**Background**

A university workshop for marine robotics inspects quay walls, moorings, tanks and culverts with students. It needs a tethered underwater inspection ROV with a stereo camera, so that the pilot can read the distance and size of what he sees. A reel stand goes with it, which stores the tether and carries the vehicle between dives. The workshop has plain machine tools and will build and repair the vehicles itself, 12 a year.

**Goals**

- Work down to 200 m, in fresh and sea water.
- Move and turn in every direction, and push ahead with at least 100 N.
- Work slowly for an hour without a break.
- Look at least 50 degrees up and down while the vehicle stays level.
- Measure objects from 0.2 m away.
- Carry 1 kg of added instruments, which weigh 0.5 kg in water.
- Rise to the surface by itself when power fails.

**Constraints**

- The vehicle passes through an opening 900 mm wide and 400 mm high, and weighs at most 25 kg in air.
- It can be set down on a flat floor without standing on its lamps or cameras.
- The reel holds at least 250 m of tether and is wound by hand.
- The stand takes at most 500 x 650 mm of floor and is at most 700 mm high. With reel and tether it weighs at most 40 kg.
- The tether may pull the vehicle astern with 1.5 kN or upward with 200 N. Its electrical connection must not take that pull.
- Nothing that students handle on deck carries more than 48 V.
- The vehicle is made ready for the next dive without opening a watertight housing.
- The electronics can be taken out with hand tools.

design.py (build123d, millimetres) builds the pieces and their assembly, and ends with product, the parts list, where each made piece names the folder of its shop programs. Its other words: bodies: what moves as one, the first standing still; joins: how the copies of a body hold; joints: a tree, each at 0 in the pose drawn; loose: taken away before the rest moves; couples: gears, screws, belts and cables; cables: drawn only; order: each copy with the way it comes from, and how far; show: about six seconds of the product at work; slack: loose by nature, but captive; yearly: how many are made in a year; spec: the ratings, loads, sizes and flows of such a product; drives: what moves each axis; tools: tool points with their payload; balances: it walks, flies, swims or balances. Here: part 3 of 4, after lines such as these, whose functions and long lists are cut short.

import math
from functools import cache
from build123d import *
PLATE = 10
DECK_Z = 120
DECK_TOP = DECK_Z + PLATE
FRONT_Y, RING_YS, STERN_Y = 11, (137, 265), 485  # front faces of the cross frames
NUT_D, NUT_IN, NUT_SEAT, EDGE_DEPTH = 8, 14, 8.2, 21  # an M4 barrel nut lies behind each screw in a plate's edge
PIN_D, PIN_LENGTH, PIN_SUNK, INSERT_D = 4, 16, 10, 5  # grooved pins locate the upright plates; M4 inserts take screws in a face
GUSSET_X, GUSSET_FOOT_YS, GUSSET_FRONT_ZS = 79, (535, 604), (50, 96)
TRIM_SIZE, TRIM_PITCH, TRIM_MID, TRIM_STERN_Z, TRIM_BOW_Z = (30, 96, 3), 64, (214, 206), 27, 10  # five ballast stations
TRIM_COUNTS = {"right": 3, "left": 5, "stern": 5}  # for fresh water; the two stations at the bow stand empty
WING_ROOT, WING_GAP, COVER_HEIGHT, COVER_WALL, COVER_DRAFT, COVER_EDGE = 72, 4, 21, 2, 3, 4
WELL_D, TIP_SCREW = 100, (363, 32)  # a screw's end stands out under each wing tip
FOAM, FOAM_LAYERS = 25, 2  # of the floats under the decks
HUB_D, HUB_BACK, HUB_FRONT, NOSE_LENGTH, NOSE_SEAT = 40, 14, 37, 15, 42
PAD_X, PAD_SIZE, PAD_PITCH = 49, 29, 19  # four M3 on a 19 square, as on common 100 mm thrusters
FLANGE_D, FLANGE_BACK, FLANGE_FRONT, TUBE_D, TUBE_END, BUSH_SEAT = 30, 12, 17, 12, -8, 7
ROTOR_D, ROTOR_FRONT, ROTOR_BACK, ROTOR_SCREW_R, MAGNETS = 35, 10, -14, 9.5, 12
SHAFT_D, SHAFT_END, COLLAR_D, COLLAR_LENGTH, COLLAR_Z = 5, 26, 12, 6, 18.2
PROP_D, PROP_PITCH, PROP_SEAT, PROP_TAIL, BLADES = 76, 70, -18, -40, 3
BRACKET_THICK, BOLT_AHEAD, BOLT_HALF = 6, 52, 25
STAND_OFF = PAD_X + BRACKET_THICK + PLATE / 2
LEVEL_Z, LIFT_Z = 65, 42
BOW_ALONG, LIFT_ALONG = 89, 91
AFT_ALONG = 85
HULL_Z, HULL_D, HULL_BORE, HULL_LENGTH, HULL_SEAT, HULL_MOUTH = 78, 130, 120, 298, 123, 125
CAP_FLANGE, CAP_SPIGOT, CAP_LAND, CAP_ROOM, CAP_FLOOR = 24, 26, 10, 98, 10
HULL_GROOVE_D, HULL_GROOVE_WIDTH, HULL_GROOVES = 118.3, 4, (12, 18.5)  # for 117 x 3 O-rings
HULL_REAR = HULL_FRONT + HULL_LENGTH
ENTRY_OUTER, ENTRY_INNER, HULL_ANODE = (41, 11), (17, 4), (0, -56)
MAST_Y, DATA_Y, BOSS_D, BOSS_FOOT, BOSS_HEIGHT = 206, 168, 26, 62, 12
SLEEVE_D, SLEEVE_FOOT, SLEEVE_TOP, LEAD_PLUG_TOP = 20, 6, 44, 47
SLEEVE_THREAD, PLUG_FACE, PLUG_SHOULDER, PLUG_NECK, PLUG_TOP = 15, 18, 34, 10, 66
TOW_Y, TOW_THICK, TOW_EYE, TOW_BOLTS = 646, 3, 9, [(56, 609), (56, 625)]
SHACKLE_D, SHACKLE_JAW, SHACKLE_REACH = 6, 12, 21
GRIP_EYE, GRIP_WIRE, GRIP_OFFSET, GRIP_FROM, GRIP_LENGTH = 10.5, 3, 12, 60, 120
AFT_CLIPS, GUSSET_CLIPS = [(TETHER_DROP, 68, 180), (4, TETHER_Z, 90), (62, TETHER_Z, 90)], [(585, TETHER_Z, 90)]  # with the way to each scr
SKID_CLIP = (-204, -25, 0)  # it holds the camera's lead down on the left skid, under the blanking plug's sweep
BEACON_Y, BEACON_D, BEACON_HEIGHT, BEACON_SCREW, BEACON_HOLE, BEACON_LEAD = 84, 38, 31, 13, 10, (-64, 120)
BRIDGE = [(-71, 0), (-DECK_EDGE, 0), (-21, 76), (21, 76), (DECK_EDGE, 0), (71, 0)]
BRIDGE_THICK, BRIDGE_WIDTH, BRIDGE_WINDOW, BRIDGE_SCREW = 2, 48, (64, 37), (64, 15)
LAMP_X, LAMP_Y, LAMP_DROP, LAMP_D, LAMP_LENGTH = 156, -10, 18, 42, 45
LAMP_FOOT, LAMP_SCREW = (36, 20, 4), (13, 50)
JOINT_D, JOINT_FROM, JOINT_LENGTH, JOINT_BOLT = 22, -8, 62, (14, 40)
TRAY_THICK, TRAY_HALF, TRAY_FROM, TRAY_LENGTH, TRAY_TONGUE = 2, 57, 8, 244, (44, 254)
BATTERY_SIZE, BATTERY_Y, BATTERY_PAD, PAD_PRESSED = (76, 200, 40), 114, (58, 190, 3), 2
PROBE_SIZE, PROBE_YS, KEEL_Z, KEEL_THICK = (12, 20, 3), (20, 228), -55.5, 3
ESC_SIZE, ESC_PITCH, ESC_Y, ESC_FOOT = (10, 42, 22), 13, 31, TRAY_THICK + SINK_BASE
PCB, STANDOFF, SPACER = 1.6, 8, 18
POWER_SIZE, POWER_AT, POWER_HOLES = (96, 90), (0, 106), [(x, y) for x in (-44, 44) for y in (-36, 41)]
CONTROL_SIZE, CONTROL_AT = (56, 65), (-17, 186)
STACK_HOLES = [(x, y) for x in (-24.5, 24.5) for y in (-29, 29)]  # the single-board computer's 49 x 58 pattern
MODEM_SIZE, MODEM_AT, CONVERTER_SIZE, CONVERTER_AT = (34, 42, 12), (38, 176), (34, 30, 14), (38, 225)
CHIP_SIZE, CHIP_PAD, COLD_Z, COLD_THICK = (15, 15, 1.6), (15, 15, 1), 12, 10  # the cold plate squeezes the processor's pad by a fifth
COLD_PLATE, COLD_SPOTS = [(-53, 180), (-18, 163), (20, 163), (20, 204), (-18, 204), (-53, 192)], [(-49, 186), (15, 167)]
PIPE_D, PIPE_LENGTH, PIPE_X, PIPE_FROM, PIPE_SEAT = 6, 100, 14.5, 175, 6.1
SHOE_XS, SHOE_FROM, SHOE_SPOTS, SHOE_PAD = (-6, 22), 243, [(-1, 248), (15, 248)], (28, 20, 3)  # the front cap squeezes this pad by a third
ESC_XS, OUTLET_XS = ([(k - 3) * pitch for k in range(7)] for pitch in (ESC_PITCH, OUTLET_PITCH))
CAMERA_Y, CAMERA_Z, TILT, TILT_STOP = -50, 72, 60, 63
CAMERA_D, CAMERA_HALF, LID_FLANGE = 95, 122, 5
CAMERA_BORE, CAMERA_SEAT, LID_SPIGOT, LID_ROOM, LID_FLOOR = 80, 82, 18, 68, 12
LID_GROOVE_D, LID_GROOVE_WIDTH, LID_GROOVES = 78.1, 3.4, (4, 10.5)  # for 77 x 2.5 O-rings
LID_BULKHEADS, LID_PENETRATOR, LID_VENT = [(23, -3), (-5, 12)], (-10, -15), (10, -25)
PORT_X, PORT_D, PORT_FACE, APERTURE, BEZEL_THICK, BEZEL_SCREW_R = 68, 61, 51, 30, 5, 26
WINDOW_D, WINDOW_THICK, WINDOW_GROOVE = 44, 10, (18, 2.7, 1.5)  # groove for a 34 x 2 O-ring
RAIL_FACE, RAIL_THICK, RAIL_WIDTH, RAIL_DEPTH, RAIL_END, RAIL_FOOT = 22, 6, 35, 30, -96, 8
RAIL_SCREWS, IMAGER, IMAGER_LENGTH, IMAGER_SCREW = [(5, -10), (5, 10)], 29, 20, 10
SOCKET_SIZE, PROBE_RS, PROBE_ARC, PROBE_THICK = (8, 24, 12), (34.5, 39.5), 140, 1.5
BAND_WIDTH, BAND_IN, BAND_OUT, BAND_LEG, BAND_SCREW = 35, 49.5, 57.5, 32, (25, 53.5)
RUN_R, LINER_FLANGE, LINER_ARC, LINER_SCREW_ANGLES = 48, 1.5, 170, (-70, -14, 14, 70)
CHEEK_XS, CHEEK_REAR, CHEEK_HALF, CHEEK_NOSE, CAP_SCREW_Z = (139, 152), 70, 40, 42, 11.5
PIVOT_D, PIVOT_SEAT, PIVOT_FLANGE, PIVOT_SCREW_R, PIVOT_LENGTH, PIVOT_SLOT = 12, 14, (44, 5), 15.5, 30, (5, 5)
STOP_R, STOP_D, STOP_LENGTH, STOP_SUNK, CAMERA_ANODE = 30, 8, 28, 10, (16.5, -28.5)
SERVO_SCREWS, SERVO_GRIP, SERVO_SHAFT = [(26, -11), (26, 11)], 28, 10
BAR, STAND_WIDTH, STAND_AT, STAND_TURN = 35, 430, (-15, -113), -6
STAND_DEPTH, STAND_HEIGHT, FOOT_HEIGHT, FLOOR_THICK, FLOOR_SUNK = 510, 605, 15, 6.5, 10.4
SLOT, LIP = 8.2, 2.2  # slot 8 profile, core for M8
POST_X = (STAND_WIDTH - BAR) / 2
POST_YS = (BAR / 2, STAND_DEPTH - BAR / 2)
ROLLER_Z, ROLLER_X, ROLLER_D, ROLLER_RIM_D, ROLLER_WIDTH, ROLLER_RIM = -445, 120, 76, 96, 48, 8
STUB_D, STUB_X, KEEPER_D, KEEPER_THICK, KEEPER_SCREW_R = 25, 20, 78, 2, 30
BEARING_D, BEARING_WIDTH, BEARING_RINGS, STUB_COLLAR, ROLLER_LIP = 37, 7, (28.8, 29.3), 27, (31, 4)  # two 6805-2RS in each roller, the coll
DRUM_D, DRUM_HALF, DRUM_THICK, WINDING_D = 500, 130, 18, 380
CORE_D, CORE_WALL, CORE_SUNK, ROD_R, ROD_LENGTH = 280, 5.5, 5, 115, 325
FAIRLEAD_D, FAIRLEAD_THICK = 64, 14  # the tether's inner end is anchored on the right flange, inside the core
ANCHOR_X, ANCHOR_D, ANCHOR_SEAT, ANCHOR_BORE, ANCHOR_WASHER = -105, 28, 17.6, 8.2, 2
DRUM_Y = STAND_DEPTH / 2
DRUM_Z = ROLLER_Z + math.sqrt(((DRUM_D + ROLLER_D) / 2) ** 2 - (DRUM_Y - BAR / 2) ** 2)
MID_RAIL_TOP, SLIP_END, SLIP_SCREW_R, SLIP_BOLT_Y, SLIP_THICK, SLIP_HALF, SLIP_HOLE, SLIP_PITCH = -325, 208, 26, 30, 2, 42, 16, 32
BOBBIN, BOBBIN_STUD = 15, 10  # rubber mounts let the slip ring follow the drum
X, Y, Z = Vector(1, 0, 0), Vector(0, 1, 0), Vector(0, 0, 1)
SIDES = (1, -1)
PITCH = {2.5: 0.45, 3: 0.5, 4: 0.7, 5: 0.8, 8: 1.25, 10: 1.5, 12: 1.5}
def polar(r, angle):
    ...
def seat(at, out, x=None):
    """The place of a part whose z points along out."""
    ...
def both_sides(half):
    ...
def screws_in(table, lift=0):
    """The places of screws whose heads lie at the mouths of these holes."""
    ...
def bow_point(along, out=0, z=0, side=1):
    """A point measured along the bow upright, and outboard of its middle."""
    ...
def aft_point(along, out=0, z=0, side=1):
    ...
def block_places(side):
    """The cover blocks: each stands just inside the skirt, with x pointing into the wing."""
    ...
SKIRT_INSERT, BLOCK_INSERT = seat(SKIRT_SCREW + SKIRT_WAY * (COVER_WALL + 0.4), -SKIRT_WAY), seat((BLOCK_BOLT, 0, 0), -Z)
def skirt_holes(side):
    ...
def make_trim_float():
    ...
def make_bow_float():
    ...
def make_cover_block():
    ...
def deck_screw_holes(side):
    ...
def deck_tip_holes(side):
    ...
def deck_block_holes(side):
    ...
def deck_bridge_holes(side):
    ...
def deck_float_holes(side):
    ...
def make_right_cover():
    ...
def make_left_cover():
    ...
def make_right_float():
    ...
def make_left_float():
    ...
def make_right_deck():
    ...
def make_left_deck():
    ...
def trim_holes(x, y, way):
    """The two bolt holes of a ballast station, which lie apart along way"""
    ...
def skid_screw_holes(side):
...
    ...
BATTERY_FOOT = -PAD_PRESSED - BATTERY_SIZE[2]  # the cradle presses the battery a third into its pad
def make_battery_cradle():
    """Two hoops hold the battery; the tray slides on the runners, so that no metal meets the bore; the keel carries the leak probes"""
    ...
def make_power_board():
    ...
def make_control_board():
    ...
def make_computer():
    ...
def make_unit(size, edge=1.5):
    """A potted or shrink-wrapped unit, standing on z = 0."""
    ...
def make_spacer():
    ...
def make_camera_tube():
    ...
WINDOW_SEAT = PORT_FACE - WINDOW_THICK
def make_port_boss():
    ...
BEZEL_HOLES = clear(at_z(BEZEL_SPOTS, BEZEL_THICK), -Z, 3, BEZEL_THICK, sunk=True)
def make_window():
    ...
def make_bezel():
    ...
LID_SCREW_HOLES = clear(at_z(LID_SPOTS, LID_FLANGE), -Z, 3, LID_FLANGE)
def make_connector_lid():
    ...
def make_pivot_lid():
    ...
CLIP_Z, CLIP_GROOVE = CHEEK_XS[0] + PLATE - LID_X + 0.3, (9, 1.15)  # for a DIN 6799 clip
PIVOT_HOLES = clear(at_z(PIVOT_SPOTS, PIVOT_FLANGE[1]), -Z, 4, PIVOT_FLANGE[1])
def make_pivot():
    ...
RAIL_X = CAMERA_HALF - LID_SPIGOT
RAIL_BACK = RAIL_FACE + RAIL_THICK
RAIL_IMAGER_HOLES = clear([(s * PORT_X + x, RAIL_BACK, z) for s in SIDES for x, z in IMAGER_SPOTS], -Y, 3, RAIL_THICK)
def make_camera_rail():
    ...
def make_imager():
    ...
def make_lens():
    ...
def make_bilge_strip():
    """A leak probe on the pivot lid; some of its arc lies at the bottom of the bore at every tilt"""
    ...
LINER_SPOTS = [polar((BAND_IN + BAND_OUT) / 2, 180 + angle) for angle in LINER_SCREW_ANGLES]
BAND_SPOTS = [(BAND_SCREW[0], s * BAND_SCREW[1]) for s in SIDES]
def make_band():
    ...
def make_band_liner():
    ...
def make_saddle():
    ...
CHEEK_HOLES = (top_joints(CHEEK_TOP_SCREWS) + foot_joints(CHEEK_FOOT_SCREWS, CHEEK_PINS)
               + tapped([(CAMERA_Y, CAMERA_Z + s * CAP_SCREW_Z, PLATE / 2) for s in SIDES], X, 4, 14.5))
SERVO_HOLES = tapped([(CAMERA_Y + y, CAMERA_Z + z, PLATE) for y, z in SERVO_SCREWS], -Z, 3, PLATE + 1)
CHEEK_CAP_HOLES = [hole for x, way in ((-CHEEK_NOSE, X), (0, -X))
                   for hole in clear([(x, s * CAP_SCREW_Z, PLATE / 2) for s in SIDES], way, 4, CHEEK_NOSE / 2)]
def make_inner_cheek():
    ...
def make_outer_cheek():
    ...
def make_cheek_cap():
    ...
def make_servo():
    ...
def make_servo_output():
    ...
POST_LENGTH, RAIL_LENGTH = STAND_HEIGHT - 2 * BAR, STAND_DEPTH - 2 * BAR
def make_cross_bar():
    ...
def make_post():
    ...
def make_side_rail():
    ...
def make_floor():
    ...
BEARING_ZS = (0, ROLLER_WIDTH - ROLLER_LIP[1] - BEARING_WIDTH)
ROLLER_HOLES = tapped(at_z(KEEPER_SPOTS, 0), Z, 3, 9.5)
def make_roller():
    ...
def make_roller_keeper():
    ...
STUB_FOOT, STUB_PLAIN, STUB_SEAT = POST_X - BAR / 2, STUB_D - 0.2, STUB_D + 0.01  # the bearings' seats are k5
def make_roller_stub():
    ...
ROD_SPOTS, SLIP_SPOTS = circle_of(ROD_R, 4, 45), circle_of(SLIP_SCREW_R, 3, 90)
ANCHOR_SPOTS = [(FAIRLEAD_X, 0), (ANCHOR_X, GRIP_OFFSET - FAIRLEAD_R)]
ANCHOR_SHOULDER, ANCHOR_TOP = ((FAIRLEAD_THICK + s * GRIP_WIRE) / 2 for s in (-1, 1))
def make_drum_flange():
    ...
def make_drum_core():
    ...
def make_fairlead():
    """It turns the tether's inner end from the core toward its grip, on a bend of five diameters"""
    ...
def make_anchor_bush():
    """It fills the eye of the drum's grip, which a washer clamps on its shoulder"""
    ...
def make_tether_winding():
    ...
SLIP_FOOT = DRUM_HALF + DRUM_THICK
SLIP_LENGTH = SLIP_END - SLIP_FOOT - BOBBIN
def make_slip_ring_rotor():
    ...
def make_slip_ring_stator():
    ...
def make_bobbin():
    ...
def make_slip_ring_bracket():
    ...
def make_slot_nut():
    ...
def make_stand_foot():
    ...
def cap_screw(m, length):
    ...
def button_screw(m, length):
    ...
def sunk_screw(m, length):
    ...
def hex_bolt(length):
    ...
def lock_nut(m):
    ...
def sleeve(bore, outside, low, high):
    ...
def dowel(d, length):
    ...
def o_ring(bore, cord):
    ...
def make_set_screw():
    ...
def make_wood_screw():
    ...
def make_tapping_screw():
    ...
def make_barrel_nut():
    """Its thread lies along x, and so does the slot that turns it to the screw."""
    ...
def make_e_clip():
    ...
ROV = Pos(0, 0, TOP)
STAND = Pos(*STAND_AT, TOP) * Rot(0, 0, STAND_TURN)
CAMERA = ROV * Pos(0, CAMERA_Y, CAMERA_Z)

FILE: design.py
TRAY_AT = ROV * Pos(0, HULL_REAR - CAP_SPIGOT, HULL_Z) * Rot(0, 0, 180)
DRUM = STAND * seat((0, DRUM_Y, DRUM_Z), X, Y)
FLIP = Rot(180, 0, 0)


def across(y):
    """A cross frame whose front face is at y."""
    return ROV * seat((0, y + PLATE, 0), -Y, X)


def slanted(point, side):
    way = point(1, side=side) - point(0, side=side)
    return ROV * seat(point(0, side=side), way.cross(Z), way) * Pos(0, 0, -PLATE / 2)


def thruster(point, along, out, z, side, upright=False):
    nose = Z if upright else point(0, side=side) - point(1, side=side)
    return ROV * seat(point(along, out, z, side), nose, point(0, 0, 0, side) - point(0, out, 0, side))


def on(parents, *places):
    return [parent * place for parent in parents for place in places]


def spots(points, z):
    return [Pos(x, y, z) for x, y in points]


THRUSTER_NAMES = ["right bow", "left bow", "right lift", "left lift", "right aft", "left aft", "stern"]
THRUSTERS = [*[thruster(bow_point, BOW_ALONG, STAND_OFF, LEVEL_Z, s) for s in SIDES],
             *[thruster(bow_point, LIFT_ALONG, -STAND_OFF, LIFT_Z, s, upright=True) for s in SIDES],
             *[thruster(aft_point, AFT_ALONG, STAND_OFF, LEVEL_Z, s) for s in SIDES],
             ROV * seat((*STERN_AXIS, LIFT_Z), Z, -Y)]
RIGHT_HANDED, LEFT_HANDED = (0, 3, 5, 6), (1, 2, 4)
PADS = on(THRUSTERS, Location(Plane.YZ.offset(PAD_X)))
BRACKET_BOLTS = [(s * BOLT_HALF, BOLT_AHEAD) for s in SIDES]

BRACKET_WASHERS = on(PADS, *spots(BRACKET_BOLTS, BRACKET_THICK + PLATE))
DECKS, COVERS = ROV * Pos(0, 0, DECK_Z), ROV * Pos(0, 0, DECK_TOP + WING_GAP)
FLOAT_INSERTS = [DECKS * Pos(*hole["at"][:2]) * FLIP for s in SIDES for hole in deck_float_holes(s)]
FLOAT_WASHERS = on(FLOAT_INSERTS, Pos(0, 0, FOAM * FOAM_LAYERS))
BLOCKS = on([ROV * Pos(0, 0, DECK_TOP)], *block_places(1), *block_places(-1))
HULL = ROV * seat((0, HULL_REAR, HULL_Z), -Y, X)
FRONT_CAP, REAR_CAP = HULL * Pos(0, 0, HULL_LENGTH), ROV * seat((0, HULL_REAR, HULL_Z), Y, -X)
BOSSES = [HULL * seat(spot, Y, X) for spot in BOSS_SPOTS]
DATA_GLAND = BOSSES[1] * Pos(0, 0, BOSS_HEIGHT)
LIDS = [CAMERA * seat((s * CAMERA_HALF, 0, 0), X * s, Y * s) for s in SIDES]
PORTS = [CAMERA * seat((s * PORT_X, 0, 0), -Y, X) for s in SIDES]
PIVOT_AT = LIDS[0] * Pos(0, 0, LID_FLANGE)
BAND = CAMERA * Location(Plane.YZ)
LINERS = on([BAND], Pos(0, 0, BAND_WIDTH / 2), FLIP * Pos(0, 0, BAND_WIDTH / 2))
CHEEKS = [ROV * Location(Plane.YZ.offset(x)) for x in CHEEK_XS]
CHEEK_CAPS = on(CHEEKS, Pos(CAMERA_Y, CAMERA_Z))
SERVO = CHEEK_CAPS[1] * Pos(0, 0, PLATE)
ENTRY = dict(zip(["switch", "right aft", "right bow", "right lift", "right lamp", "relief", "depth", "left lamp", "left lift", "left bow", "left aft",
                  "beacon", "stern", "servo", "camera"], [ENTRIES[k] for k in (0, 1, 2, 3, 4, 5, 6, 7, 8, 9, 10, 11, 12, 13, 14)]))
GLANDS = {name: REAR_CAP * Pos(*spot, CAP_FLANGE) for name, spot in ENTRY.items()}
PENETRATORS = [place for name, place in GLANDS.items() if name not in ("switch", "relief", "depth")] + [LIDS[1] * Pos(*LID_PENETRATOR, LID_FLANGE)]
VENT = LIDS[1] * Pos(*LID_VENT, LID_FLANGE)
BULKHEADS = [BOSSES[0] * Pos(0, 0, BOSS_HEIGHT), *on([LIDS[1]], *spots(LID_BULKHEADS[::-1], LID_FLANGE))]
MAST = ROV * Pos(0, MAST_Y, HULL_Z + BOSS_FOOT + BOSS_HEIGHT + SLEEVE_TOP)
STERN = across(STERN_Y)
GUSSETS = [ROV * Location(Plane.YZ.offset(s * GUSSET_X - PLATE / 2)) for s in SIDES]
UPRIGHTS, AFT_UPRIGHTS = ([slanted(point, s) for s in SIDES] for point in (bow_point, aft_point))
EDGE_PLATES = {"Front plate": ([across(FRONT_Y)], FRONT_PLATE_HOLES), "Ring frame": ([across(y) for y in RING_YS], RING_FRAME_HOLES),
               "Upright": (UPRIGHTS, UPRIGHT_HOLES), "Aft upright": (AFT_UPRIGHTS, AFT_UPRIGHT_HOLES), "Stern frame": ([STERN], STERN_FRAME_HOLES),
               "Stern gusset": (GUSSETS, GUSSET_HOLES), "Inner cheek": (CHEEKS[:1], CHEEK_HOLES), "Outer cheek": (CHEEKS[1:], CHEEK_HOLES)}
EDGE_HOLES = [(f"{name}-{k}", place, table) for name, (places, table) in EDGE_PLATES.items() for k, place in enumerate(places, 1)]
# What sits in the plates, each with the name of its plate.
NUTS = [(plate, place * seat(Vector(nut["at"]) + Vector(nut["along"]) * (PLATE / 2), -Vector(nut["along"]), screw["along"]))
        for plate, place, table in EDGE_HOLES for screw, nut in zip(table, table[1:]) if "flat" in nut]
PINS = [(plate, place * seat(Vector(hole["at"]) + Y * PIN_SUNK, -Y)) for plate, place, table in EDGE_HOLES for hole in table if hole["d"] == PIN_D]
INSERTS = [*[(f"{name} deck-1", DECKS * place) for name, s in zip(("Right", "Left"), SIDES)
             for place in screws_in(deck_bridge_holes(s)) + [Pos(*hole["at"][:2]) * FLIP for hole in deck_float_holes(s)]],
           *[(f"{name} skid-1", ROV * place) for name, s in zip(("Right", "Left"), SIDES) for place in screws_in(skid_lamp_holes(s))]]
STATIONS = {"right": ROV * Pos(*TRIM_MID), "left": ROV * Pos(-TRIM_MID[0], TRIM_MID[1]), "stern": STERN * Pos(0, TRIM_STERN_Z) * Rot(0, 0, 90)}
WEIGHTS = [(name, place * Pos(0, 0, PLATE + k * TRIM_SIZE[2])) for name, place in STATIONS.items() for k in range(TRIM_COUNTS[name])]
SHACKLE = ROV * Pos(0, TOW_Y, PLATE + TOW_THICK - SHACKLE_JAW / 2)
GRIP = SHACKLE * Pos(0, SHACKLE_REACH, (GRIP_WIRE - SHACKLE_JAW) / 2 - 0.1 - GRIP_EYE)
CLIPS = [plate * seat(spot, -Z, Vector(polar(1, angle + 90))) for plate, clips in ((AFT_UPRIGHTS[1], AFT_CLIPS), (GUSSETS[1], GUSSET_CLIPS))
         for spot, (_, _, angle) in zip(clip_screws(clips), clips)] + [ROV * seat(spot + Z * PLATE, Z, -Y) for spot in clip_screws([SKID_CLIP])]
BRIDGE_AT = ROV * Pos(0, BEACON_Y, DECK_TOP)
BEACON = BRIDGE_AT * Pos(0, 0, BRIDGE[2][1] + BRIDGE_THICK)
LAMPS = [ROV * seat((s * LAMP_X, LAMP_Y, -LAMP_DROP), -Y, X) for s in SIDES]
JOINT_OUT = bow_point(0, 1, 0, -1) - bow_point(0, 0, 0, -1)
JOINT = ROV * seat(bow_point(JOINT_FROM, (PLATE + JOINT_D) / 2, PLATE + JOINT_D / 2, -1), JOINT_OUT.cross(Z), JOINT_OUT)
STACK = TRAY_AT * Pos(*CONTROL_AT, STANDOFF)
POWER = TRAY_AT * Pos(*POWER_AT, STANDOFF)
CONTROL = STACK * Pos(0, 0, PCB + SPACER)
LEVELS = (BAR / 2 - STAND_HEIGHT, -BAR / 2)
CORNERS = [(s, y) for y in POST_YS for s in SIDES]
SIDE_RAILS = [*[STAND * Pos(s * POST_X, DRUM_Y, z) * Rot(0, 0, 90) for z in LEVELS for s in SIDES],
              STAND * Pos(POST_X, DRUM_Y, MID_RAIL_TOP - BAR / 2) * Rot(0, 0, 90)]
STUBS = [STAND * seat((0, y, ROLLER_Z), X * s, Y) for s, y in CORNERS]
ROLLERS = on(STUBS, Pos(0, 0, ROLLER_X))
BEARINGS = on(ROLLERS, *[Pos(0, 0, z) for z in BEARING_ZS])
SLIP = DRUM * Pos(0, 0, SLIP_FOOT)
SLIP_BASE = STAND * Pos(0, DRUM_Y, MID_RAIL_TOP)
TOP_BOLTS = [STAND * Pos(s * POST_X, y, 0) for s, y in CORNERS] + [STAND * Pos(0, POST_YS[0], 0)]
SLIP_BOLTS = [SLIP_BASE * Pos(POST_X, s * SLIP_BOLT_Y, 0) for s in SIDES]
FEET = [STAND * Pos(s * POST_X, y, -STAND_HEIGHT) for s, y in CORNERS]
ROD_ENDS = [DRUM * Pos(x, y, 0) * turn * Pos(0, 0, SLIP_FOOT) for turn in (Pos(), FLIP) for x, y in ROD_SPOTS]
ANCHORS = [DRUM * Pos(x, y, DRUM_HALF) * FLIP for x, y in ANCHOR_SPOTS]
ANCHOR_OUTSIDE, ANCHOR_INSIDE = on(ANCHORS, FLIP * Pos(0, 0, DRUM_THICK)), [place * Pos(0, 0, z) for place, z in zip(ANCHORS, (FAIRLEAD_THICK, ANCHOR_TOP))]
ANCHOR_Z = DRUM_HALF - FAIRLEAD_THICK / 2
DRUM_GRIP = DRUM * seat((*ANCHOR_SPOTS[1], ANCHOR_Z), -X, Y)
BOBBINS = [SLIP * Pos(s * SLIP_PITCH / 2, 0, SLIP_LENGTH) for s in SIDES]
WASHER, SMALL_WASHER = 1.6, 1

AT = {
    # wings and frame
    "Right cover": [COVERS], "Left cover": [COVERS], "Right float": [ROV * Pos(0, 0, DECK_TOP)], "Left float": [ROV * Pos(0, 0, DECK_TOP)],
    "Trim float": [DECKS * Pos(0, 0, -(k + 0.5) * FOAM) * Rot(0, 90 - s * 90, 0) * Pos(0, 0, -FOAM / 2) for k in range(FOAM_LAYERS) for s in SIDES],
    "Bow float": [DECKS * Pos(0, 0, -(k + 1) * FOAM) for k in range(FOAM_LAYERS)],
    "Float washer": FLOAT_WASHERS, "Float screw": on(FLOAT_WASHERS, Pos(0, 0, SMALL_WASHER)),
    "Right deck": [DECKS], "Left deck": [DECKS], "Right skid": [ROV], "Left skid": [ROV], "Stern skid": [ROV], "Cover block": BLOCKS,
    "Skirt insert": on(BLOCKS, SKIRT_INSERT), "Block insert": on(BLOCKS, BLOCK_INSERT),
    "Block screw": on([DECKS], *screws_in(deck_block_holes(1) + deck_block_holes(-1))),
    "Skirt screw": [COVERS * place for s in SIDES for place in screws_in(skirt_holes(s)[:5]) + screws_in(skirt_holes(s)[5:], 0.08)],
    "Deck screw": on([DECKS], *screws_in(deck_screw_holes(1) + deck_screw_holes(-1))),
    "Tip screw": on([DECKS], *screws_in(deck_tip_holes(1) + deck_tip_holes(-1))),
    "Tip nut": on([DECKS], *[spot * FLIP for spot in spots(both_sides([TIP_SCREW]), 0)]),
    "Skid screw": on([ROV], *screws_in(skid_screw_holes(1) + skid_screw_holes(-1))),
    "Stern skid screw": on([ROV], *screws_in(STERN_SCREW_HOLES)), "Gusset screw": on([STERN], *screws_in(STERN_GUSSET_HOLES)),
    **{name: places for name, (places, _) in EDGE_PLATES.items()},
    **{name: [place for _, place in held] for name, held in (("Barrel nut", NUTS), ("Frame pin", PINS), ("Plate insert", INSERTS), ("Trim weight", WEIGHTS))},
    "Face screw": on([across(FRONT_Y)], *screws_in(FRONT_FACE_HOLES)), "Saddle screw": on([across(FRONT_Y)], *screws_in(FRONT_SADDLE_HOLES)),
    "Trim screw": on(STATIONS.values(), *screws_in(trim_holes(0, 0, Y))),
    "Trim nut": [place * Pos(0, s * TRIM_PITCH / 2, PLATE + TRIM_COUNTS[name] * TRIM_SIZE[2]) for name, place in STATIONS.items() for s in SIDES],
    "Tow plate": [ROV * Pos(0, 0, PLATE)], "Tow bolt": on([ROV], *screws_in(TOW_HOLES)), "Tow nut": on([ROV], *spots(both_sides(TOW_BOLTS), PLATE + TOW_THICK)),
    "Shackle": [SHACKLE], "Shackle pin": [SHACKLE * Pos(0, 0, SHACKLE_JAW / 2 + SHACKLE_D)], "Cable grip": [GRIP, DRUM_GRIP],
    "Tether clip": CLIPS, "Clip screw": on(CLIPS, Pos(0, 0, 3)),
    # thrusters
    "Duct": THRUSTERS, "Bearing tube": THRUSTERS, "Stator": THRUSTERS, "Rotor": THRUSTERS, "Nose cone": on(THRUSTERS, Pos(0, 0, HUB_FRONT)),
    "Right propeller": [THRUSTERS[k] for k in RIGHT_HANDED], "Left propeller": [THRUSTERS[k] for k in LEFT_HANDED],
    "Motor bush": on(THRUSTERS, Pos(0, 0, FLANGE_FRONT), Pos(0, 0, TUBE_END) * FLIP),
    "Shaft collar": on(THRUSTERS, Pos(0, 0, COLLAR_Z)), "Collar screw": on(THRUSTERS, seat((-SHAFT_D / 2 - 3, 0, COLLAR_Z + COLLAR_LENGTH / 2), -X)),
    "Propeller screw": on(THRUSTERS, *[spot * FLIP for spot in spots(ROTOR_SCREWS, PROP_SEAT)]),
    "Nose screw": on(THRUSTERS, *spots(MOTOR_SCREWS, NOSE_SEAT)),
    "Pad insert": on(PADS, *spots(PAD_SCREWS, 0)), "Thruster bracket": PADS, "Pad screw": on(PADS, *screws_in(BRACKET_PAD_HOLES)),
    "Bracket bolt": on(PADS, *[spot * FLIP for spot in spots(BRACKET_BOLTS, 0)]), "Bracket washer": BRACKET_WASHERS,
    "Bracket nut": on(BRACKET_WASHERS, Pos(0, 0, SMALL_WASHER)),
    # hull
    "Hull tube": [HULL], "Front cap": [FRONT_CAP], "Rear cap": [REAR_CAP], "Tether boss": BOSSES,
    "Lock screw": on([HULL], *screws_in(HULL_LOCK_HOLES)),
    "Hull O-ring": on([FRONT_CAP, REAR_CAP], *[Pos(0, 0, -z - HULL_GROOVE_WIDTH / 2) for z in HULL_GROOVES]),
    "Penetrator": PENETRATORS, "Data penetrator": [DATA_GLAND], "Relief valve": [GLANDS["relief"]], "Vent plug": [VENT],
    "Kill switch": [GLANDS["switch"]], "Depth sensor": [GLANDS["depth"]],
    "Gland O-ring": on([*PENETRATORS, GLANDS["relief"], VENT, GLANDS["switch"], GLANDS["depth"]], Pos(0, 0, 0.575)),
    "Bulkhead": BULKHEADS, "Locking sleeve": BULKHEADS, "Cable plug": BULKHEADS[:1], "Lead plug": BULKHEADS[1:2], "Blanking plug": BULKHEADS[2:],
    "Bulkhead O-ring": on([*BULKHEADS, DATA_GLAND], Pos(0, 0, 0.575)),
    "Anode": [REAR_CAP * Pos(*HULL_ANODE, CAP_FLANGE), LIDS[0] * Pos(*CAMERA_ANODE, LID_FLANGE)],
    "Tether mast": [MAST], "Splice potting": [MAST],
    "Beacon bracket": [BRIDGE_AT], "Beacon": [BEACON], "Beacon screw": [BEACON * Pos(0, s * BEACON_SCREW, -BRIDGE_THICK) * FLIP for s in SIDES],
    "Beacon foot screw": on([DECKS], *screws_in(deck_bridge_holes(1) + deck_bridge_holes(-1), BRIDGE_THICK)),
    "Lamp": LAMPS, "Lamp face": on(LAMPS, Pos(0, 0, -4)), "Lamp screw": on([ROV], *screws_in(skid_lamp_holes(1) + skid_lamp_holes(-1), LAMP_FOOT[2])),
    "Cable joint": [JOINT], "Joint bolt": [ROV * seat(bow_point(JOINT_BOLT[0], PLATE / 2 + 3, JOINT_BOLT[1], -1), JOINT_OUT)],
    "Joint nut": [ROV * seat(bow_point(JOINT_BOLT[0], -PLATE / 2, JOINT_BOLT[1], -1), -JOINT_OUT)],
    # electronics
    "Tray": [TRAY_AT], "Heat sink": [TRAY_AT], "Sink bolt": on([TRAY_AT], *screws_in(SINK_BOLT_HOLES)),
    "Tray screw": on([TRAY_AT], *screws_in(SINK_TRAY_HOLES, TRAY_THICK)),
    "Tray spigot": [TRAY_AT], "Spigot insert": on([TRAY_AT], *spots(LEDGE_SPOTS, 0)), "Spigot screw": on([TRAY_AT], *spots(LEDGE_SPOTS, TRAY_THICK)),
    "Standoff": on([TRAY_AT], *spots(STANDOFF_SPOTS, 0)),
    "Battery pad": [TRAY_AT * Pos(0, BATTERY_Y, -BATTERY_PAD[2])], "Battery": [TRAY_AT * Pos(0, BATTERY_Y, BATTERY_FOOT)],
    "Battery cradle": [TRAY_AT], "Cradle insert": on([TRAY_AT], *spots(HOOP_SPOTS, 0)), "Cradle screw": on([TRAY_AT], *spots(HOOP_SPOTS, TRAY_THICK)),
    "Speed controller": [TRAY_AT * Pos(x, ESC_Y, ESC_FOOT) for x in ESC_XS], "Power board": [POWER], "Control board": [CONTROL],
    "Computer": [STACK], "Cold plate": [TRAY_AT], "Chip pad": [TRAY_AT * Pos(*CONTROL_AT, COLD_Z) * FLIP],
    "Cold plate standoff": on([TRAY_AT], *spots(COLD_SPOTS, 0)), "Cold plate screw": on([TRAY_AT], *spots(COLD_SPOTS, COLD_TOP)),
    "Heat pipe": [TRAY_AT * seat((PIPE_X, PIPE_FROM, PIPE_Z), Y)], "Heat shoe": [TRAY_AT],
    "Shoe pad": [TRAY_AT * seat((sum(SHOE_XS) / 2, SHOE_FACE, (TRAY_THICK + COLD_TOP) / 2), Y, X)],
    "Shoe screw": on([TRAY_AT], *screws_in(SHOE_SCREW_HOLES, TRAY_THICK)),
    "Spacer": on([STACK], *spots(STACK_HOLES, PCB)), "Board screw": on([POWER], *spots(POWER_HOLES, PCB)) + on([CONTROL], *spots(STACK_HOLES, PCB)),
    "Modem": [TRAY_AT * Pos(*MODEM_AT, TRAY_THICK)], "Converter": [TRAY_AT * Pos(*CONVERTER_AT, TRAY_THICK)],
    "Desiccant": [TRAY_AT * Pos(0, BATTERY_Y + BATTERY_SIZE[1] / 2 + 14, 0) * FLIP, CAMERA * seat((0, RAIL_BACK, 0), Y, X)],
    "Leak probe": [TRAY_AT * Pos(0, y, KEEL_Z) * FLIP for y in PROBE_YS], "Bilge strip": [LIDS[0] * Pos(0, 0, -LID_SPIGOT - PROBE_THICK)],
    # camera
    "Camera tube": [BAND], "Port boss": PORTS, "Window": on(PORTS, Pos(0, 0, WINDOW_SEAT)), "Bezel": on(PORTS, Pos(0, 0, PORT_FACE)),
    "Window O-ring": on(PORTS, Pos(0, 0, WINDOW_SEAT - WINDOW_GROOVE[2] / 2)),
    "Bezel screw": on(on(PORTS, Pos(0, 0, PORT_FACE)), *screws_in(BEZEL_HOLES)),
    "Pivot lid": LIDS[:1], "Connector lid": LIDS[1:], "Lid screw": on(LIDS, *screws_in(LID_SCREW_HOLES)),
    "Lid O-ring": on(LIDS, *[Pos(0, 0, -z - LID_GROOVE_WIDTH / 2) for z in LID_GROOVES]),
    "Camera rail": [CAMERA], "Rail screw": [CAMERA * seat((RAIL_X - RAIL_FOOT, y, z), -X) for y, z in RAIL_SCREWS],
    "Imager": on(PORTS, Pos(0, 0, -RAIL_FACE)), "Lens": on(PORTS, Pos(0, 0, IMAGER_LENGTH - RAIL_FACE)),
    "Imager screw": on([CAMERA], *screws_in(RAIL_IMAGER_HOLES)),
    "Network switch": [CAMERA * seat((0, RAIL_FACE, 0), -Y, X)], "Lead socket": [CAMERA * seat((RAIL_END + SOCKET_SIZE[0] / 2, RAIL_FACE, 0), -Y, X)],
    "Pivot": [PIVOT_AT], "Pivot screw": on([PIVOT_AT], *screws_in(PIVOT_HOLES)), "Stop pin": [PIVOT_AT * Pos(STOP_R, 0, -STOP_SUNK)],
    "Pivot bush": [CHEEK_CAPS[0] * FLIP], "Pivot clip": [PIVOT_AT * Pos(0, 0, CLIP_Z)],
    "Band": [BAND], "Band liner": LINERS, "Liner screw": on(LINERS, *spots(LINER_SPOTS, LINER_FLANGE)),
    "Saddle": on([BAND], Pos(0, 0, BAND_WIDTH / 2), FLIP * Pos(0, 0, BAND_WIDTH / 2)), "Band screw": on(LINERS, *spots(BAND_SPOTS, PLATE)),
    "Cheek cap": CHEEK_CAPS, "Cheek screw": on(CHEEK_CAPS, *screws_in(CHEEK_CAP_HOLES[:2])),
    "Servo": [SERVO], "Servo output": [SERVO], "Servo screw": on(CHEEKS[1:], *screws_in(SERVO_HOLES, SERVO_GRIP)),
}
ON_STAND = {
    "Cross bar": [STAND * Pos(0, y, z) for z in LEVELS for y in POST_YS], "Side rail": SIDE_RAILS,
    "Post": [STAND * seat((s * POST_X, y, -STAND_HEIGHT / 2), X, Z) for s, y in CORNERS],
    "Slot screw": on(SIDE_RAILS, *[seat((s * (RAIL_LENGTH / 2 + LIP), 0, 0), X * s) for s in SIDES]) + on(STUBS, Pos(0, 0, STUB_FOOT + LIP)),
    "Floor": [STAND * Pos(0, DRUM_Y, LEVELS[0] - SLOT / 2)], "Stand foot": FEET, "Foot bolt": on(FEET, Pos(0, 0, -7 - WASHER) * FLIP),
    "Post bolt": on(TOP_BOLTS[:4], Pos(0, 0, WASHER)), "Lashing bolt": on(TOP_BOLTS[4:], Pos(0, 0, WASHER)),
    "Stand washer": TOP_BOLTS + on(FEET, Pos(0, 0, -7) * FLIP) + ROD_ENDS,
    "Slot nut": on(TOP_BOLTS[4:], Pos(0, 0, -LIP)) + on(SLIP_BOLTS, Pos(0, 0, -LIP) * Rot(0, 0, 90)),
    "Roller stub": STUBS, "Roller": ROLLERS, "Roller keeper": on(ROLLERS, Pos(0, 0, -KEEPER_THICK)),
    "Bearing inner ring": BEARINGS, "Bearing outer ring": BEARINGS, "Keeper screw": on(ROLLERS, *screws_in(ROLLER_HOLES, KEEPER_THICK)),
    "Drum flange": [DRUM * turn * Pos(0, 0, DRUM_HALF) for turn in (Pos(), FLIP)], "Drum core": [DRUM], "Tether winding": [DRUM],
    "Tie rod": on([DRUM], *spots(ROD_SPOTS, ROD_LENGTH / 2)), "Rod nut": on(ROD_ENDS, Pos(0, 0, WASHER)),
    "Fairlead": ANCHORS[:1], "Anchor bush": ANCHORS[1:], "Anchor washer": ANCHOR_OUTSIDE + ANCHOR_INSIDE,
    "Anchor bolt": on(ANCHOR_OUTSIDE, Pos(0, 0, ANCHOR_WASHER)), "Anchor nut": on(ANCHOR_INSIDE, Pos(0, 0, ANCHOR_WASHER)),
    "Slip ring rotor": [SLIP], "Slip ring stator": [SLIP], "Rotor screw": on([SLIP], *spots(SLIP_SPOTS, 4)),
    "Slip ring bracket": [SLIP_BASE], "Slip bracket screw": on(SLIP_BOLTS, Pos(0, 0, SLIP_THICK)),
    "Bobbin": BOBBINS, "Bobbin screw": on(BOBBINS, Pos(0, 0, BOBBIN + SLIP_THICK)),
}
AT.update(ON_STAND)


def copies(name, piece):
    return [place * piece for place in AT[name]]


if __name__ == "__main__":
    assembly = Compound(children=[
        *copies("Right cover", make_right_cover()),  # Right cover
        *copies("Left cover", make_left_cover()),  # Left cover
        *copies("Right float", make_right_float()),  # Right float
        *copies("Left float", make_left_float()),  # Left float
        *copies("Trim float", make_trim_float()),  # Trim float
        *copies("Bow float", make_bow_float()),  # Bow float
        *copies("Float washer", sleeve(4.3, 12, 0, SMALL_WASHER)),  # Float washer
        *copies("Float screw", cap_screw(4, 60)),  # Float screw
        *copies("Cover block", make_cover_block()),  # Cover block
        *copies("Right deck", make_right_deck()),  # Right deck
        *copies("Left deck", make_left_deck()),  # Left deck
        *copies("Right skid", make_right_skid()),  # Right skid
        *copies("Left skid", make_left_skid()),  # Left skid

        *copies("Stern skid", make_stern_skid()),  # Stern skid
        *copies("Front plate", make_front_plate()),  # Front plate
        *copies("Ring frame", make_ring_frame()),  # Ring frame
        *copies("Stern frame", make_stern_frame()),  # Stern frame
        *copies("Stern gusset", make_stern_gusset()),  # Stern gusset
        *copies("Upright", make_upright()),  # Upright
        *copies("Aft upright", make_aft_upright()),  # Aft upright
        *copies("Trim weight", make_trim_weight()),  # Trim weight
        *copies("Skirt insert", sleeve(3, 4, -5, 0)),  # Skirt insert
        *copies("Block insert", sleeve(4, 5, -8, 0)),  # Block insert
        *copies("Block screw", sunk_screw(4, 20)),  # Block screw
        *copies("Skirt screw", button_screw(3, 8)),  # Skirt screw
        *copies("Barrel nut", make_barrel_nut()),  # Barrel nut
        *copies("Frame pin", dowel(PIN_D, PIN_LENGTH)),  # Frame pin
        *copies("Plate insert", sleeve(4, INSERT_D, -8, 0)),  # Plate insert
        *copies("Deck screw", sunk_screw(4, 30)),  # Deck screw
        *copies("Tip screw", sunk_screw(4, 30)),  # Tip screw
        *copies("Tip nut", lock_nut(4)),  # Tip nut
        *copies("Skid screw", sunk_screw(4, 30)),  # Skid screw
        *copies("Stern skid screw", sunk_screw(4, 30)),  # Stern skid screw
        *copies("Gusset screw", sunk_screw(4, 30)),  # Gusset screw
        *copies("Face screw", cap_screw(4, 20)),  # Face screw
        *copies("Saddle screw", sunk_screw(4, 25)),  # Saddle screw
        *copies("Trim screw", sunk_screw(5, 50)),  # Trim screw
        *copies("Trim nut", lock_nut(5)),  # Trim nut
        *copies("Tow plate", make_tow_plate()),  # Tow plate
        *copies("Tow bolt", sunk_screw(5, 20)),  # Tow bolt
        *copies("Tow nut", lock_nut(5)),  # Tow nut
        *copies("Shackle", make_shackle()),  # Shackle
        *copies("Shackle pin", make_shackle_pin()),  # Shackle pin
        *copies("Cable grip", make_cable_grip()),  # Cable grip
        *copies("Tether clip", make_tether_clip()),  # Tether clip
        *copies("Clip screw", make_tapping_screw()),  # Clip screw
        *copies("Duct", make_duct()),  # Duct
        *copies("Nose cone", make_nose_cone()),  # Nose cone
        *copies("Right propeller", make_right_propeller()),  # Right propeller
        *copies("Left propeller", make_left_propeller()),  # Left propeller
        *copies("Bearing tube", make_bearing_tube()),  # Bearing tube
        *copies("Shaft collar", make_shaft_collar()),  # Shaft collar
        *copies("Thruster bracket", make_thruster_bracket()),  # Thruster bracket
        *copies("Stator", make_stator()),  # Stator
        *copies("Rotor", make_rotor()),  # Rotor
        *copies("Motor bush", make_motor_bush()),  # Motor bush
        *copies("Collar screw", make_set_screw()),  # Collar screw
        *copies("Propeller screw", cap_screw(3, 8)),  # Propeller screw
        *copies("Nose screw", cap_screw(3, 30)),  # Nose screw
        *copies("Pad insert", sleeve(3, 4, -5, 0)),  # Pad insert
        *copies("Pad screw", sunk_screw(3, 10)),  # Pad screw
        *copies("Bracket bolt", cap_screw(5, 25)),  # Bracket bolt
        *copies("Bracket washer", sleeve(5.3, 10, 0, SMALL_WASHER)),  # Bracket washer
        *copies("Bracket nut", lock_nut(5)),  # Bracket nut
        *copies("Hull tube", make_hull_tube()),  # Hull tube
        *copies("Front cap", make_front_cap()),  # Front cap
        *copies("Rear cap", make_rear_cap()),  # Rear cap
        *copies("Tether boss", make_tether_boss()),  # Tether boss
        *copies("Tether mast", make_tether_mast()),  # Tether mast
        *copies("Splice potting", make_splice_potting()),  # Splice potting
        *copies("Beacon bracket", make_beacon_bracket()),  # Beacon bracket
        *copies("Lock screw", button_screw(4, 8)),  # Lock screw
        *copies("Hull O-ring", o_ring(HULL_GROOVE_D, 3)),  # Hull O-ring
        *copies("Penetrator", make_penetrator()),  # Penetrator
        *copies("Data penetrator", make_penetrator(12, 18)),  # Data penetrator
        *copies("Relief valve", make_plug_in(15, 20)),  # Relief valve
        *copies("Vent plug", make_plug_in(14, 13)),  # Vent plug
        *copies("Kill switch", make_plug_in(16, 24)),  # Kill switch
        *copies("Depth sensor", make_plug_in(12, 9)),  # Depth sensor
        *copies("Gland O-ring", o_ring(11, 1.5)),  # Gland O-ring
        *copies("Bulkhead", make_bulkhead()),  # Bulkhead
        *copies("Locking sleeve", make_locking_sleeve()),  # Locking sleeve
        *copies("Cable plug", make_cable_plug()),  # Cable plug
        *copies("Lead plug", make_cable_plug(LEAD_PLUG_TOP)),  # Lead plug
        *copies("Blanking plug", make_blanking_plug()),  # Blanking plug
        *copies("Bulkhead O-ring", o_ring(13, 1.5)),  # Bulkhead O-ring
        *copies("Anode", make_anode()),  # Anode
        *copies("Beacon", make_beacon()),  # Beacon
        *copies("Beacon screw", button_screw(3, 6)),  # Beacon screw
        *copies("Beacon foot screw", button_screw(4, 10)),  # Beacon foot screw
        *copies("Lamp", make_lamp()),  # Lamp
        *copies("Lamp face", make_lamp_face()),  # Lamp face
        *copies("Lamp screw", button_screw(4, 12)),  # Lamp screw
        *copies("Cable joint", make_cable_joint()),  # Cable joint
        *copies("Joint bolt", cap_screw(4, 20)),  # Joint bolt
        *copies("Joint nut", lock_nut(4)),  # Joint nut
        *copies("Tray", make_tray()),  # Tray
        *copies("Heat sink", make_heat_sink()),  # Heat sink
        *copies("Sink bolt", cap_screw(4, 40)),  # Sink bolt
        *copies("Tray spigot", make_tray_spigot()),  # Tray spigot
        *copies("Spigot insert", sleeve(3, 4, -5, 0)),  # Spigot insert
        *copies("Spigot screw", button_screw(3, 6)),  # Spigot screw
        *copies("Battery cradle", make_battery_cradle()),  # Battery cradle
        *copies("Cradle insert", sleeve(3, 4, -5, 0)),  # Cradle insert
        *copies("Cradle screw", button_screw(3, 8)),  # Cradle screw
        *copies("Power board", make_power_board()),  # Power board
        *copies("Control board", make_control_board()),  # Control board
        *copies("Tray screw", cap_screw(3, 8)),  # Tray screw
        *copies("Standoff", sleeve(2.5, 4.2, 0, STANDOFF)),  # Standoff
        *copies("Battery pad", make_unit(BATTERY_PAD, 0.2)),  # Battery pad
        *copies("Battery", make_unit(BATTERY_SIZE, 8)),  # Battery
        *copies("Speed controller", make_unit(ESC_SIZE)),  # Speed controller
        *copies("Computer", make_computer()),  # Computer
        *copies("Cold plate", make_cold_plate()),  # Cold plate
        *copies("Heat shoe", make_heat_shoe()),  # Heat shoe
        *copies("Heat pipe", dowel(PIPE_D, PIPE_LENGTH)),  # Heat pipe
        *copies("Chip pad", make_unit(CHIP_PAD, 0.1)),  # Chip pad
        *copies("Shoe pad", make_unit(SHOE_PAD, 0.2)),  # Shoe pad
        *copies("Cold plate standoff", sleeve(2.5, 4.2, 0, COLD_Z)),  # Cold plate standoff
        *copies("Cold plate screw", button_screw(2.5, 16)),  # Cold plate screw
        *copies("Shoe screw", cap_screw(3, 8)),  # Shoe screw
        *copies("Spacer", make_spacer()),  # Spacer
        *copies("Board screw", button_screw(2.5, 6)),  # Board screw
        *copies("Modem", make_unit(MODEM_SIZE)),  # Modem
        *copies("Converter", make_unit(CONVERTER_SIZE)),  # Converter
        *copies("Desiccant", make_unit((45, 26, 8), 3)),  # Desiccant
        *copies("Leak probe", make_unit(PROBE_SIZE, 1)),  # Leak probe
        *copies("Bilge strip", make_bilge_strip()),  # Bilge strip
        *copies("Camera tube", make_camera_tube()),  # Camera tube
        *copies("Port boss", make_port_boss()),  # Port boss
        *copies("Window", make_window()),  # Window
        *copies("Bezel", make_bezel()),  # Bezel
        *copies("Pivot lid", make_pivot_lid()),  # Pivot lid
        *copies("Connector lid", make_connector_lid()),  # Connector lid
        *copies("Camera rail", make_camera_rail()),  # Camera rail
        *copies("Pivot", make_pivot()),  # Pivot
        *copies("Band", make_band()),  # Band
        *copies("Band liner", make_band_liner()),  # Band liner
        *copies("Saddle", make_saddle()),  # Saddle
        *copies("Inner cheek", make_inner_cheek()),  # Inner cheek
        *copies("Outer cheek", make_outer_cheek()),  # Outer cheek
        *copies("Cheek cap", make_cheek_cap()),  # Cheek cap
        *copies("Window O-ring", o_ring(34, 2)),  # Window O-ring
        *copies("Bezel screw", sunk_screw(3, 12)),  # Bezel screw
        *copies("Lid screw", button_screw(3, 12)),  # Lid screw
        *copies("Lid O-ring", o_ring(LID_GROOVE_D, 2.5)),  # Lid O-ring
        *copies("Rail screw", cap_screw(4, 16)),  # Rail screw
        *copies("Imager", make_imager()),  # Imager
        *copies("Lens", make_lens()),  # Lens
        *copies("Imager screw", cap_screw(3, 10)),  # Imager screw
        *copies("Network switch", make_unit((44, 32, 12))),  # Network switch
        *copies("Lead socket", make_unit(SOCKET_SIZE, 1)),  # Lead socket
        *copies("Pivot screw", cap_screw(4, 12)),  # Pivot screw
        *copies("Stop pin", dowel(STOP_D, STOP_LENGTH)),  # Stop pin
        *copies("Pivot bush", make_bush(PIVOT_D + 0.05, PIVOT_SEAT, 10, 20)),  # Pivot bush
        *copies("Pivot clip", make_e_clip()),  # Pivot clip
        *copies("Liner screw", button_screw(2.5, 6)),  # Liner screw
        *copies("Band screw", cap_screw(3, 16)),  # Band screw
        *copies("Cheek screw", cap_screw(4, 55)),  # Cheek screw
        *copies("Servo", make_servo()),  # Servo
        *copies("Servo output", make_servo_output()),  # Servo output
        *copies("Servo screw", cap_screw(3, 35)),  # Servo screw
        *copies("Cross bar", make_cross_bar()),  # Cross bar
        *copies("Side rail", make_side_rail()),  # Side rail
        *copies("Post", make_post()),  # Post
        *copies("Floor", make_floor()),  # Floor
        *copies("Roller stub", make_roller_stub()),  # Roller stub
        *copies("Roller", make_roller()),  # Roller
        *copies("Roller keeper", make_roller_keeper()),  # Roller keeper
        *copies("Bearing inner ring", sleeve(STUB_D, BEARING_RINGS[0], 0, BEARING_WIDTH)),  # Bearing inner ring
        *copies("Bearing outer ring", sleeve(BEARING_RINGS[1], BEARING_D, 0, BEARING_WIDTH)),  # Bearing outer ring
        *copies("Drum flange", make_drum_flange()),  # Drum flange
        *copies("Drum core", make_drum_core()),  # Drum core
        *copies("Fairlead", make_fairlead()),  # Fairlead
        *copies("Anchor bush", make_anchor_bush()),  # Anchor bush
        *copies("Anchor washer", sleeve(8.4, 24, 0, ANCHOR_WASHER)),  # Anchor washer
        *copies("Anchor bolt", hex_bolt(50)),  # Anchor bolt
        *copies("Anchor nut", lock_nut(8)),  # Anchor nut
        *copies("Slip ring bracket", make_slip_ring_bracket()),  # Slip ring bracket
        *copies("Slot screw", button_screw(8, 16)),  # Slot screw
        *copies("Stand foot", make_stand_foot()),  # Stand foot
        *copies("Foot bolt", hex_bolt(60)),  # Foot bolt
        *copies("Post bolt", hex_bolt(55)),  # Post bolt
        *copies("Lashing bolt", hex_bolt(12)),  # Lashing bolt
        *copies("Stand washer", sleeve(8.4, 16, 0, WASHER)),  # Stand washer
        *copies("Slot nut", make_slot_nut()),  # Slot nut
        *copies("Keeper screw", cap_screw(3, 10)),  # Keeper screw
        *copies("Tether winding", make_tether_winding()),  # Tether winding
        *copies("Tie rod", sleeve(0, 8, -ROD_LENGTH, 0)),  # Tie rod
        *copies("Rod nut", lock_nut(8)),  # Rod nut
        *copies("Slip ring rotor", make_slip_ring_rotor()),  # Slip ring rotor
        *copies("Slip ring stator", make_slip_ring_stator()),  # Slip ring stator
        *copies("Rotor screw", make_wood_screw()),  # Rotor screw
        *copies("Slip bracket screw", button_screw(8, 12)),  # Slip bracket screw
        *copies("Bobbin", make_bobbin()),  # Bobbin
        *copies("Bobbin screw", cap_screw(4, 6)),  # Bobbin screw
    ])


# ================================================================ the product
BLACK, BARE, STAINLESS = "#1d1e22 plastic", "aluminium", "stainless steel"
ALUMINIUM, A4 = "aluminium 6061-T6", "stainless steel 316"


def made(names, material, finish, **more):
    return {name: {"folder": name.lower().replace(" ", "_"), "material": material, "finish": finish, **more} for name in names}


def unit(name, finish, material, grams, *threads):
    return {"bought": name, "finish": finish, "material": material, "grams": grams, **({"threads": list(threads)} if threads else {})}


def thread(d, start, way, length, male=False, pitch=None):
    return {"male": male, "d": d, "pitch": pitch or PITCH[d], "from": list(start), "to": list(Vector(start) + way * length)}


# Screws in metal, inserts and barrel nuts go in with removable threadlocker, which also parts them from the aluminium; other nuts have
# nylon inserts. The frame's M4 screws take 0.4 N m, which is 10 MPa on the plastic under head and barrel nut.
# Skirt and bezel screws have a dry nylon patch instead: no liquid may reach the covers or the windows, which it would craze.
FASTENERS = {
    "Float screw": "ISO4762 M4x60", "Block screw": "ISO10642 M4x20", "Skirt screw": "ISO7380 M3x8", "Deck screw": "ISO10642 M4x30",
    "Skid screw": "ISO10642 M4x30", "Stern skid screw": "ISO10642 M4x30", "Gusset screw": "ISO10642 M4x30", "Face screw": "ISO4762 M4x20",
    "Saddle screw": "ISO10642 M4x25", "Trim screw": "ISO10642 M5x50", "Trim nut": "ISO7040 M5", "Collar screw": "ISO4026 M3x3",
    "Propeller screw": "ISO4762 M3x8", "Nose screw": "ISO4762 M3x30", "Pad screw": "ISO10642 M3x10", "Bracket bolt": "ISO4762 M5x25",
    "Bracket washer": "ISO7089 M5", "Bracket nut": "ISO7040 M5", "Lock screw": "ISO7380 M4x8", "Tow bolt": "ISO10642 M5x20",
    "Tow nut": "ISO7040 M5", "Clip screw": "TAPPING 3.5x13", "Sink bolt": "ISO4762 M4x40",
    "Beacon screw": "ISO7380 M3x6", "Beacon foot screw": "ISO7380 M4x10", "Lamp screw": "ISO7380 M4x12",
    "Joint bolt": "ISO4762 M4x20", "Joint nut": "ISO10511 M4", "Spigot screw": "ISO7380 M3x6", "Tray screw": "ISO4762 M3x8",
    "Cradle screw": "ISO7380 M3x8", "Board screw": "ISO7380 M2.5x6", "Bezel screw": "ISO10642 M3x12", "Lid screw": "ISO7380 M3x12",
    "Rail screw": "ISO4762 M4x16", "Imager screw": "ISO4762 M3x10", "Pivot screw": "ISO4762 M4x12", "Pivot clip": "DIN6799 9",
    "Liner screw": "ISO7380 M2.5x6", "Band screw": "ISO4762 M3x16", "Cheek screw": "ISO4762 M4x55", "Servo screw": "ISO4762 M3x35",
    "Slot screw": "ISO7380 M8x16", "Foot bolt": "ISO4017 M8x60", "Post bolt": "ISO4017 M8x55", "Lashing bolt": "ISO4017 M8x12",
    "Stand washer": "ISO7089 M8", "Keeper screw": "ISO4762 M3x10", "Tie rod": "ROD M8x325", "Rod nut": "ISO7040 M8", "Rotor screw": "WOOD 3x16",
    "Slip bracket screw": "ISO7380 M8x12", "Bobbin screw": "ISO4762 M4x6", "Anchor bolt": "ISO4017 M8x50", "Anchor nut": "ISO7040 M8",
    "Cold plate screw": "ISO7380 M2.5x16", "Shoe screw": "ISO4762 M3x8", "Tip screw": "ISO10642 M4x30", "Tip nut": "ISO10511 M4"}
GLAND_THREAD = thread(10, (0, 0, 0), -Z, 12, male=True)
MOTOR = "brushless outer-rotor motor kit 35 x 24, stator and rotor with 5 mm shaft, 9 teeth, 12 magnets, 16 V 350 W, epoxy coated for flooded running"
LAMP = "subsea LED lamp 10 to 48 V 15 W, 1500 lm, 300 m, with dimming input and foot"
TILT_SERVO = "sealed servo actuator 12 to 17 V 30 W, 3.4 N m, 300 m, with position sensor"
SLIP_RING = "slip ring, 8 way, sealed to IP65, with ball bearings and Ethernet lead"
ROLLER_BEARING = "ball bearing 6805-2RS, 25 x 37 x 7, sealed, with marine grease"
PIECES = {
    **made(["Right cover", "Left cover"], "ABS", "#2b2d33 plastic"),
    **made(["Right float", "Left float", "Trim float", "Bow float"], "foam", "#111111 plastic"),  # rigid PVC buoyancy foam of 200 kg/m3, not a soft one
    **made(["Right deck", "Left deck", "Right skid", "Left skid", "Stern skid", "Front plate", "Ring frame", "Stern frame", "Upright", "Aft upright",
            "Stern gusset"], "HDPE", BLACK),
    **made(["Thruster bracket", "Saddle", "Inner cheek", "Outer cheek", "Cheek cap"], "acetal (POM)", BLACK),
    **made(["Duct", "Nose cone", "Right propeller", "Left propeller", "Cover block", "Tether mast", "Battery cradle", "Tray spigot"], "PA12", BLACK),
    **made(["Band liner"], "PA12", "#b4b6b8 plastic"),
    **made(["Hull tube", "Front cap", "Rear cap", "Tether boss", "Camera tube", "Port boss", "Bezel", "Pivot lid", "Connector lid", "Camera rail",
            "Band", "Bearing tube", "Heat sink", "Cold plate", "Heat shoe"], ALUMINIUM, BARE),
    **made(["Tray"], "aluminium 5052-H32", BARE),
    **made(["Shaft collar", "Pivot", "Trim weight", "Beacon bracket", "Tow plate"], A4, STAINLESS),
    **made(["Roller stub", "Roller keeper", "Slip ring bracket", "Anchor bush"], "stainless steel 304", STAINLESS),
    **made(["Window"], "acrylic", "clear"),
    **made(["Power board", "Control board"], "FR4", "green plastic"),
    **made(["Cross bar", "Side rail", "Post"], "aluminium 6063-T6", BARE),
    **made(["Floor", "Drum flange"], "plywood", "plywood"),
    **made(["Roller", "Fairlead"], "acetal (POM)", "white plastic"),
    **made(["Drum core"], "PVC", "grey plastic"),
    **{name: {"bought": standard, "material": A4, "finish": STAINLESS} for name, standard in FASTENERS.items()},
    **{name: {"bought": size, "material": "rubber NBR"} for name, size in {
        "Hull O-ring": "ORING 117x3", "Lid O-ring": "ORING 77x2.5", "Window O-ring": "ORING 34x2", "Gland O-ring": "ORING 11x1.5",
        "Bulkhead O-ring": "ORING 13x1.5"}.items()},
    **{name: {"bought": "INSERT M3x5", "material": A4} for name in ("Pad insert", "Skirt insert", "Spigot insert", "Cradle insert")},
    **{name: {"bought": "INSERT M4x8", "material": A4} for name in ("Block insert", "Plate insert")},
    **{name: {"bought": ROLLER_BEARING, "material": "stainless steel 420"} for name in ("Bearing inner ring", "Bearing outer ring")},
    "Barrel nut": unit("barrel nut M4, 8 x 8, slotted", STAINLESS, A4, 2.4, thread(4, (-NUT_D / 2, 0, 0), X, NUT_D)),
    "Frame pin": unit("grooved pin 4 x 16, ISO 8745", STAINLESS, A4, 1.6),
    "Shackle": unit("D-shackle 6 mm, working load 3 kN", STAINLESS, A4, 19, thread(SHACKLE_D, (0, 0, -SHACKLE_JAW / 2), -Z, SHACKLE_D, pitch=1)),
    "Shackle pin": unit("screw pin M6 for a 6 mm D-shackle, wired shut", STAINLESS, A4, 7,
                        thread(SHACKLE_D, (0, 0, -SHACKLE_D - SHACKLE_JAW), -Z, SHACKLE_D, male=True, pitch=1)),
    "Cable grip": unit("lace-up wire stocking grip for 6 to 8 mm, with offset eye, breaking load 4 kN", STAINLESS, A4, 22),
    "Anchor washer": unit("large washer M8, 24 x 2, ISO 7093", STAINLESS, A4, 6.3),
    "Tether clip": unit("screw-on snap clip 7 mm", "black plastic", "PA6", 1),
    "Splice potting": unit("two-part polyurethane potting resin", "black plastic", "TPU", 17),
    "Float washer": unit("large washer M4, 12 x 1, ISO 7093", STAINLESS, A4, 0.8),
    "Standoff": {"bought": "STANDOFF M2.5x8"}, "Cold plate standoff": {"bought": "STANDOFF M2.5x12"},
    "Stator": unit(MOTOR, "#1f4d2b plastic", "electrical steel M270-35A", 58),
    "Rotor": unit(MOTOR, STAINLESS, A4, 70, *[thread(3, (x, y, ROTOR_BACK), Z, 4.9) for x, y in ROTOR_SCREWS]),
    "Motor bush": unit("flanged polymer bush 5 x 7 x 6, grooved for running in water", "#44464a plastic", "acetal (POM)", 0.3),
    "Pivot bush": unit("flanged polymer bush 12 x 14 x 10", "#44464a plastic", "acetal (POM)", 0.8),
    "Stop pin": unit("grooved pin 8 x 28, ISO 8740", STAINLESS, A4, 11),
    "Penetrator": unit("compression cable penetrator M10x1.5, 300 m, its seal sized to its lead", "#c4202e paint", ALUMINIUM, 7, GLAND_THREAD),
    "Data penetrator": unit("compression cable penetrator M12x1.5, 300 m, for a 7 mm lead", "#c4202e paint", ALUMINIUM, 10,
                            thread(12, (0, 0, 0), -Z, BOSS_HEIGHT, male=True)),
    "Relief valve": unit("pressure relief valve M10x1.5, opens at 0.5 bar, 6 mm bore, 300 m, with vacuum test port and hand vent", "#c4202e paint",
                         ALUMINIUM, 14, GLAND_THREAD),
    "Vent plug": unit("vacuum test plug M10x1.5", "#c4202e paint", ALUMINIUM, 8, GLAND_THREAD),
    "Kill switch": unit("sealed rotary stop switch, two pole, 30 V 5 A, M10x1.5, 300 m", "#c4202e paint", ALUMINIUM, 16, GLAND_THREAD),
    "Depth sensor": unit("pressure sensor 30 bar, 5 V, I2C, M10x1.5", "#c4202e paint", ALUMINIUM, 9, GLAND_THREAD),
    "Bulkhead": unit("wet-mate bulkhead connector, 8 way, 10 A, M12x1.5, 300 m, hard anodised body", "#7d7458 paint", ALUMINIUM, 14,
                     thread(12, (0, 0, 0), -Z, BOSS_HEIGHT, male=True),
                     thread(SLEEVE_THREAD, (0, 0, SLEEVE_FOOT), Z, PLUG_FACE - SLEEVE_FOOT, male=True, pitch=1.5)),
    "Locking sleeve": unit("locking sleeve M15x1.5 for a wet-mate connector", "#dc2438 plastic", "acetal (POM)", 10,
                           thread(SLEEVE_THREAD, (0, 0, SLEEVE_FOOT + 1), Z, 16, pitch=1.5)),
    "Cable plug": unit("wet-mate cable plug, 8 way, 10 A, 300 bar, with a long neck and tails for splicing", "black rubber", "rubber CR", 7),
    "Lead plug": unit("wet-mate cable plug, 8 way, 10 A, 300 bar, moulded on a 7 mm lead", "black rubber", "rubber CR", 5),
    "Blanking plug": unit("wet-mate blanking plug, 8 way, with grip", "black rubber", "rubber CR", 10),
    "Anode": unit("zinc anode 13 x 6 with M4 stud", "zinc steel", "zinc", 7, thread(4, (0, 0, 0), -Z, 5, male=True)),
    "Beacon": unit("acoustic positioning beacon 5 V 3 W, 300 m, potted", "#d81a2c plastic", "TPU", 70,
                   *[thread(3, (0, s * BEACON_SCREW, 0), Z, 6) for s in SIDES]),
    "Lamp": unit(LAMP, "#55565a paint", ALUMINIUM, 116),
    "Lamp face": unit(LAMP, "#eedcb4 plastic", "PC", 3),
    "Cable joint": unit("moulded inline cable joint, 4 way, 300 m, with mounting lug", "black plastic", "TPU", 30),
    "Battery": unit("lithium-ion battery pack 14.8 V 18 Ah, 90 A, with protection board, balancer and two thermistors", "#2456b0 plastic", "PVC", 1200),
    "Battery pad": unit("self-adhesive hook-and-loop pad 58 x 190 x 3", "#303030 plastic", "foam", 8),
    "Speed controller": unit("sensorless brushless speed controller 7 to 26 V 30 A, reversing", "#2456b0 plastic", "PVC", 18),
    "Computer": unit("single-board computer 85 x 56, 5 V 12 W, with inertial sensor", "green plastic", "FR4", 50),
    "Heat pipe": unit("heat pipe 6 x 100, sintered wick, nickel plated", "nickel", "copper", 9),
    "Chip pad": unit("thermal pad 15 x 15 x 1, soft silicone, 6 W/mK", "#8fa3b8 plastic", "silicone", 0.7),
    "Shoe pad": unit("thermal pad 28 x 20 x 3, soft silicone, 6 W/mK, tacky on one side", "#8fa3b8 plastic", "silicone", 5),
    "Spacer": unit("hexagon spacer M2.5 x 18, male and female", "brass", "brass C360", 3, thread(2.5, (0, 0, 0), -Z, 6, male=True),
                   thread(2.5, (0, 0, SPACER), -Z, 7)),
    "Modem": unit("power-line Ethernet modem module 12 to 17 V 3 W", "#303030 plastic", "PC", 24),
    "Converter": unit("DC-DC converter module 9 to 36 V in, 5 V 6 A out", BARE, ALUMINIUM, 32),
    "Desiccant": unit("silica gel sachet 8 g", "white plastic", "card", 8),
    "Leak probe": unit("self-adhesive leak probe sensor", "#e8d86a plastic", "FR4", 1),
    "Bilge strip": unit("self-adhesive leak sensor strip, cut to an arc", "#e8d86a plastic", "FR4", 1),
    "Lead socket": unit("pair of keyed latching sockets, 2 and 4 way, 3 A, with tails", "#303030 plastic", "PA6", 4),
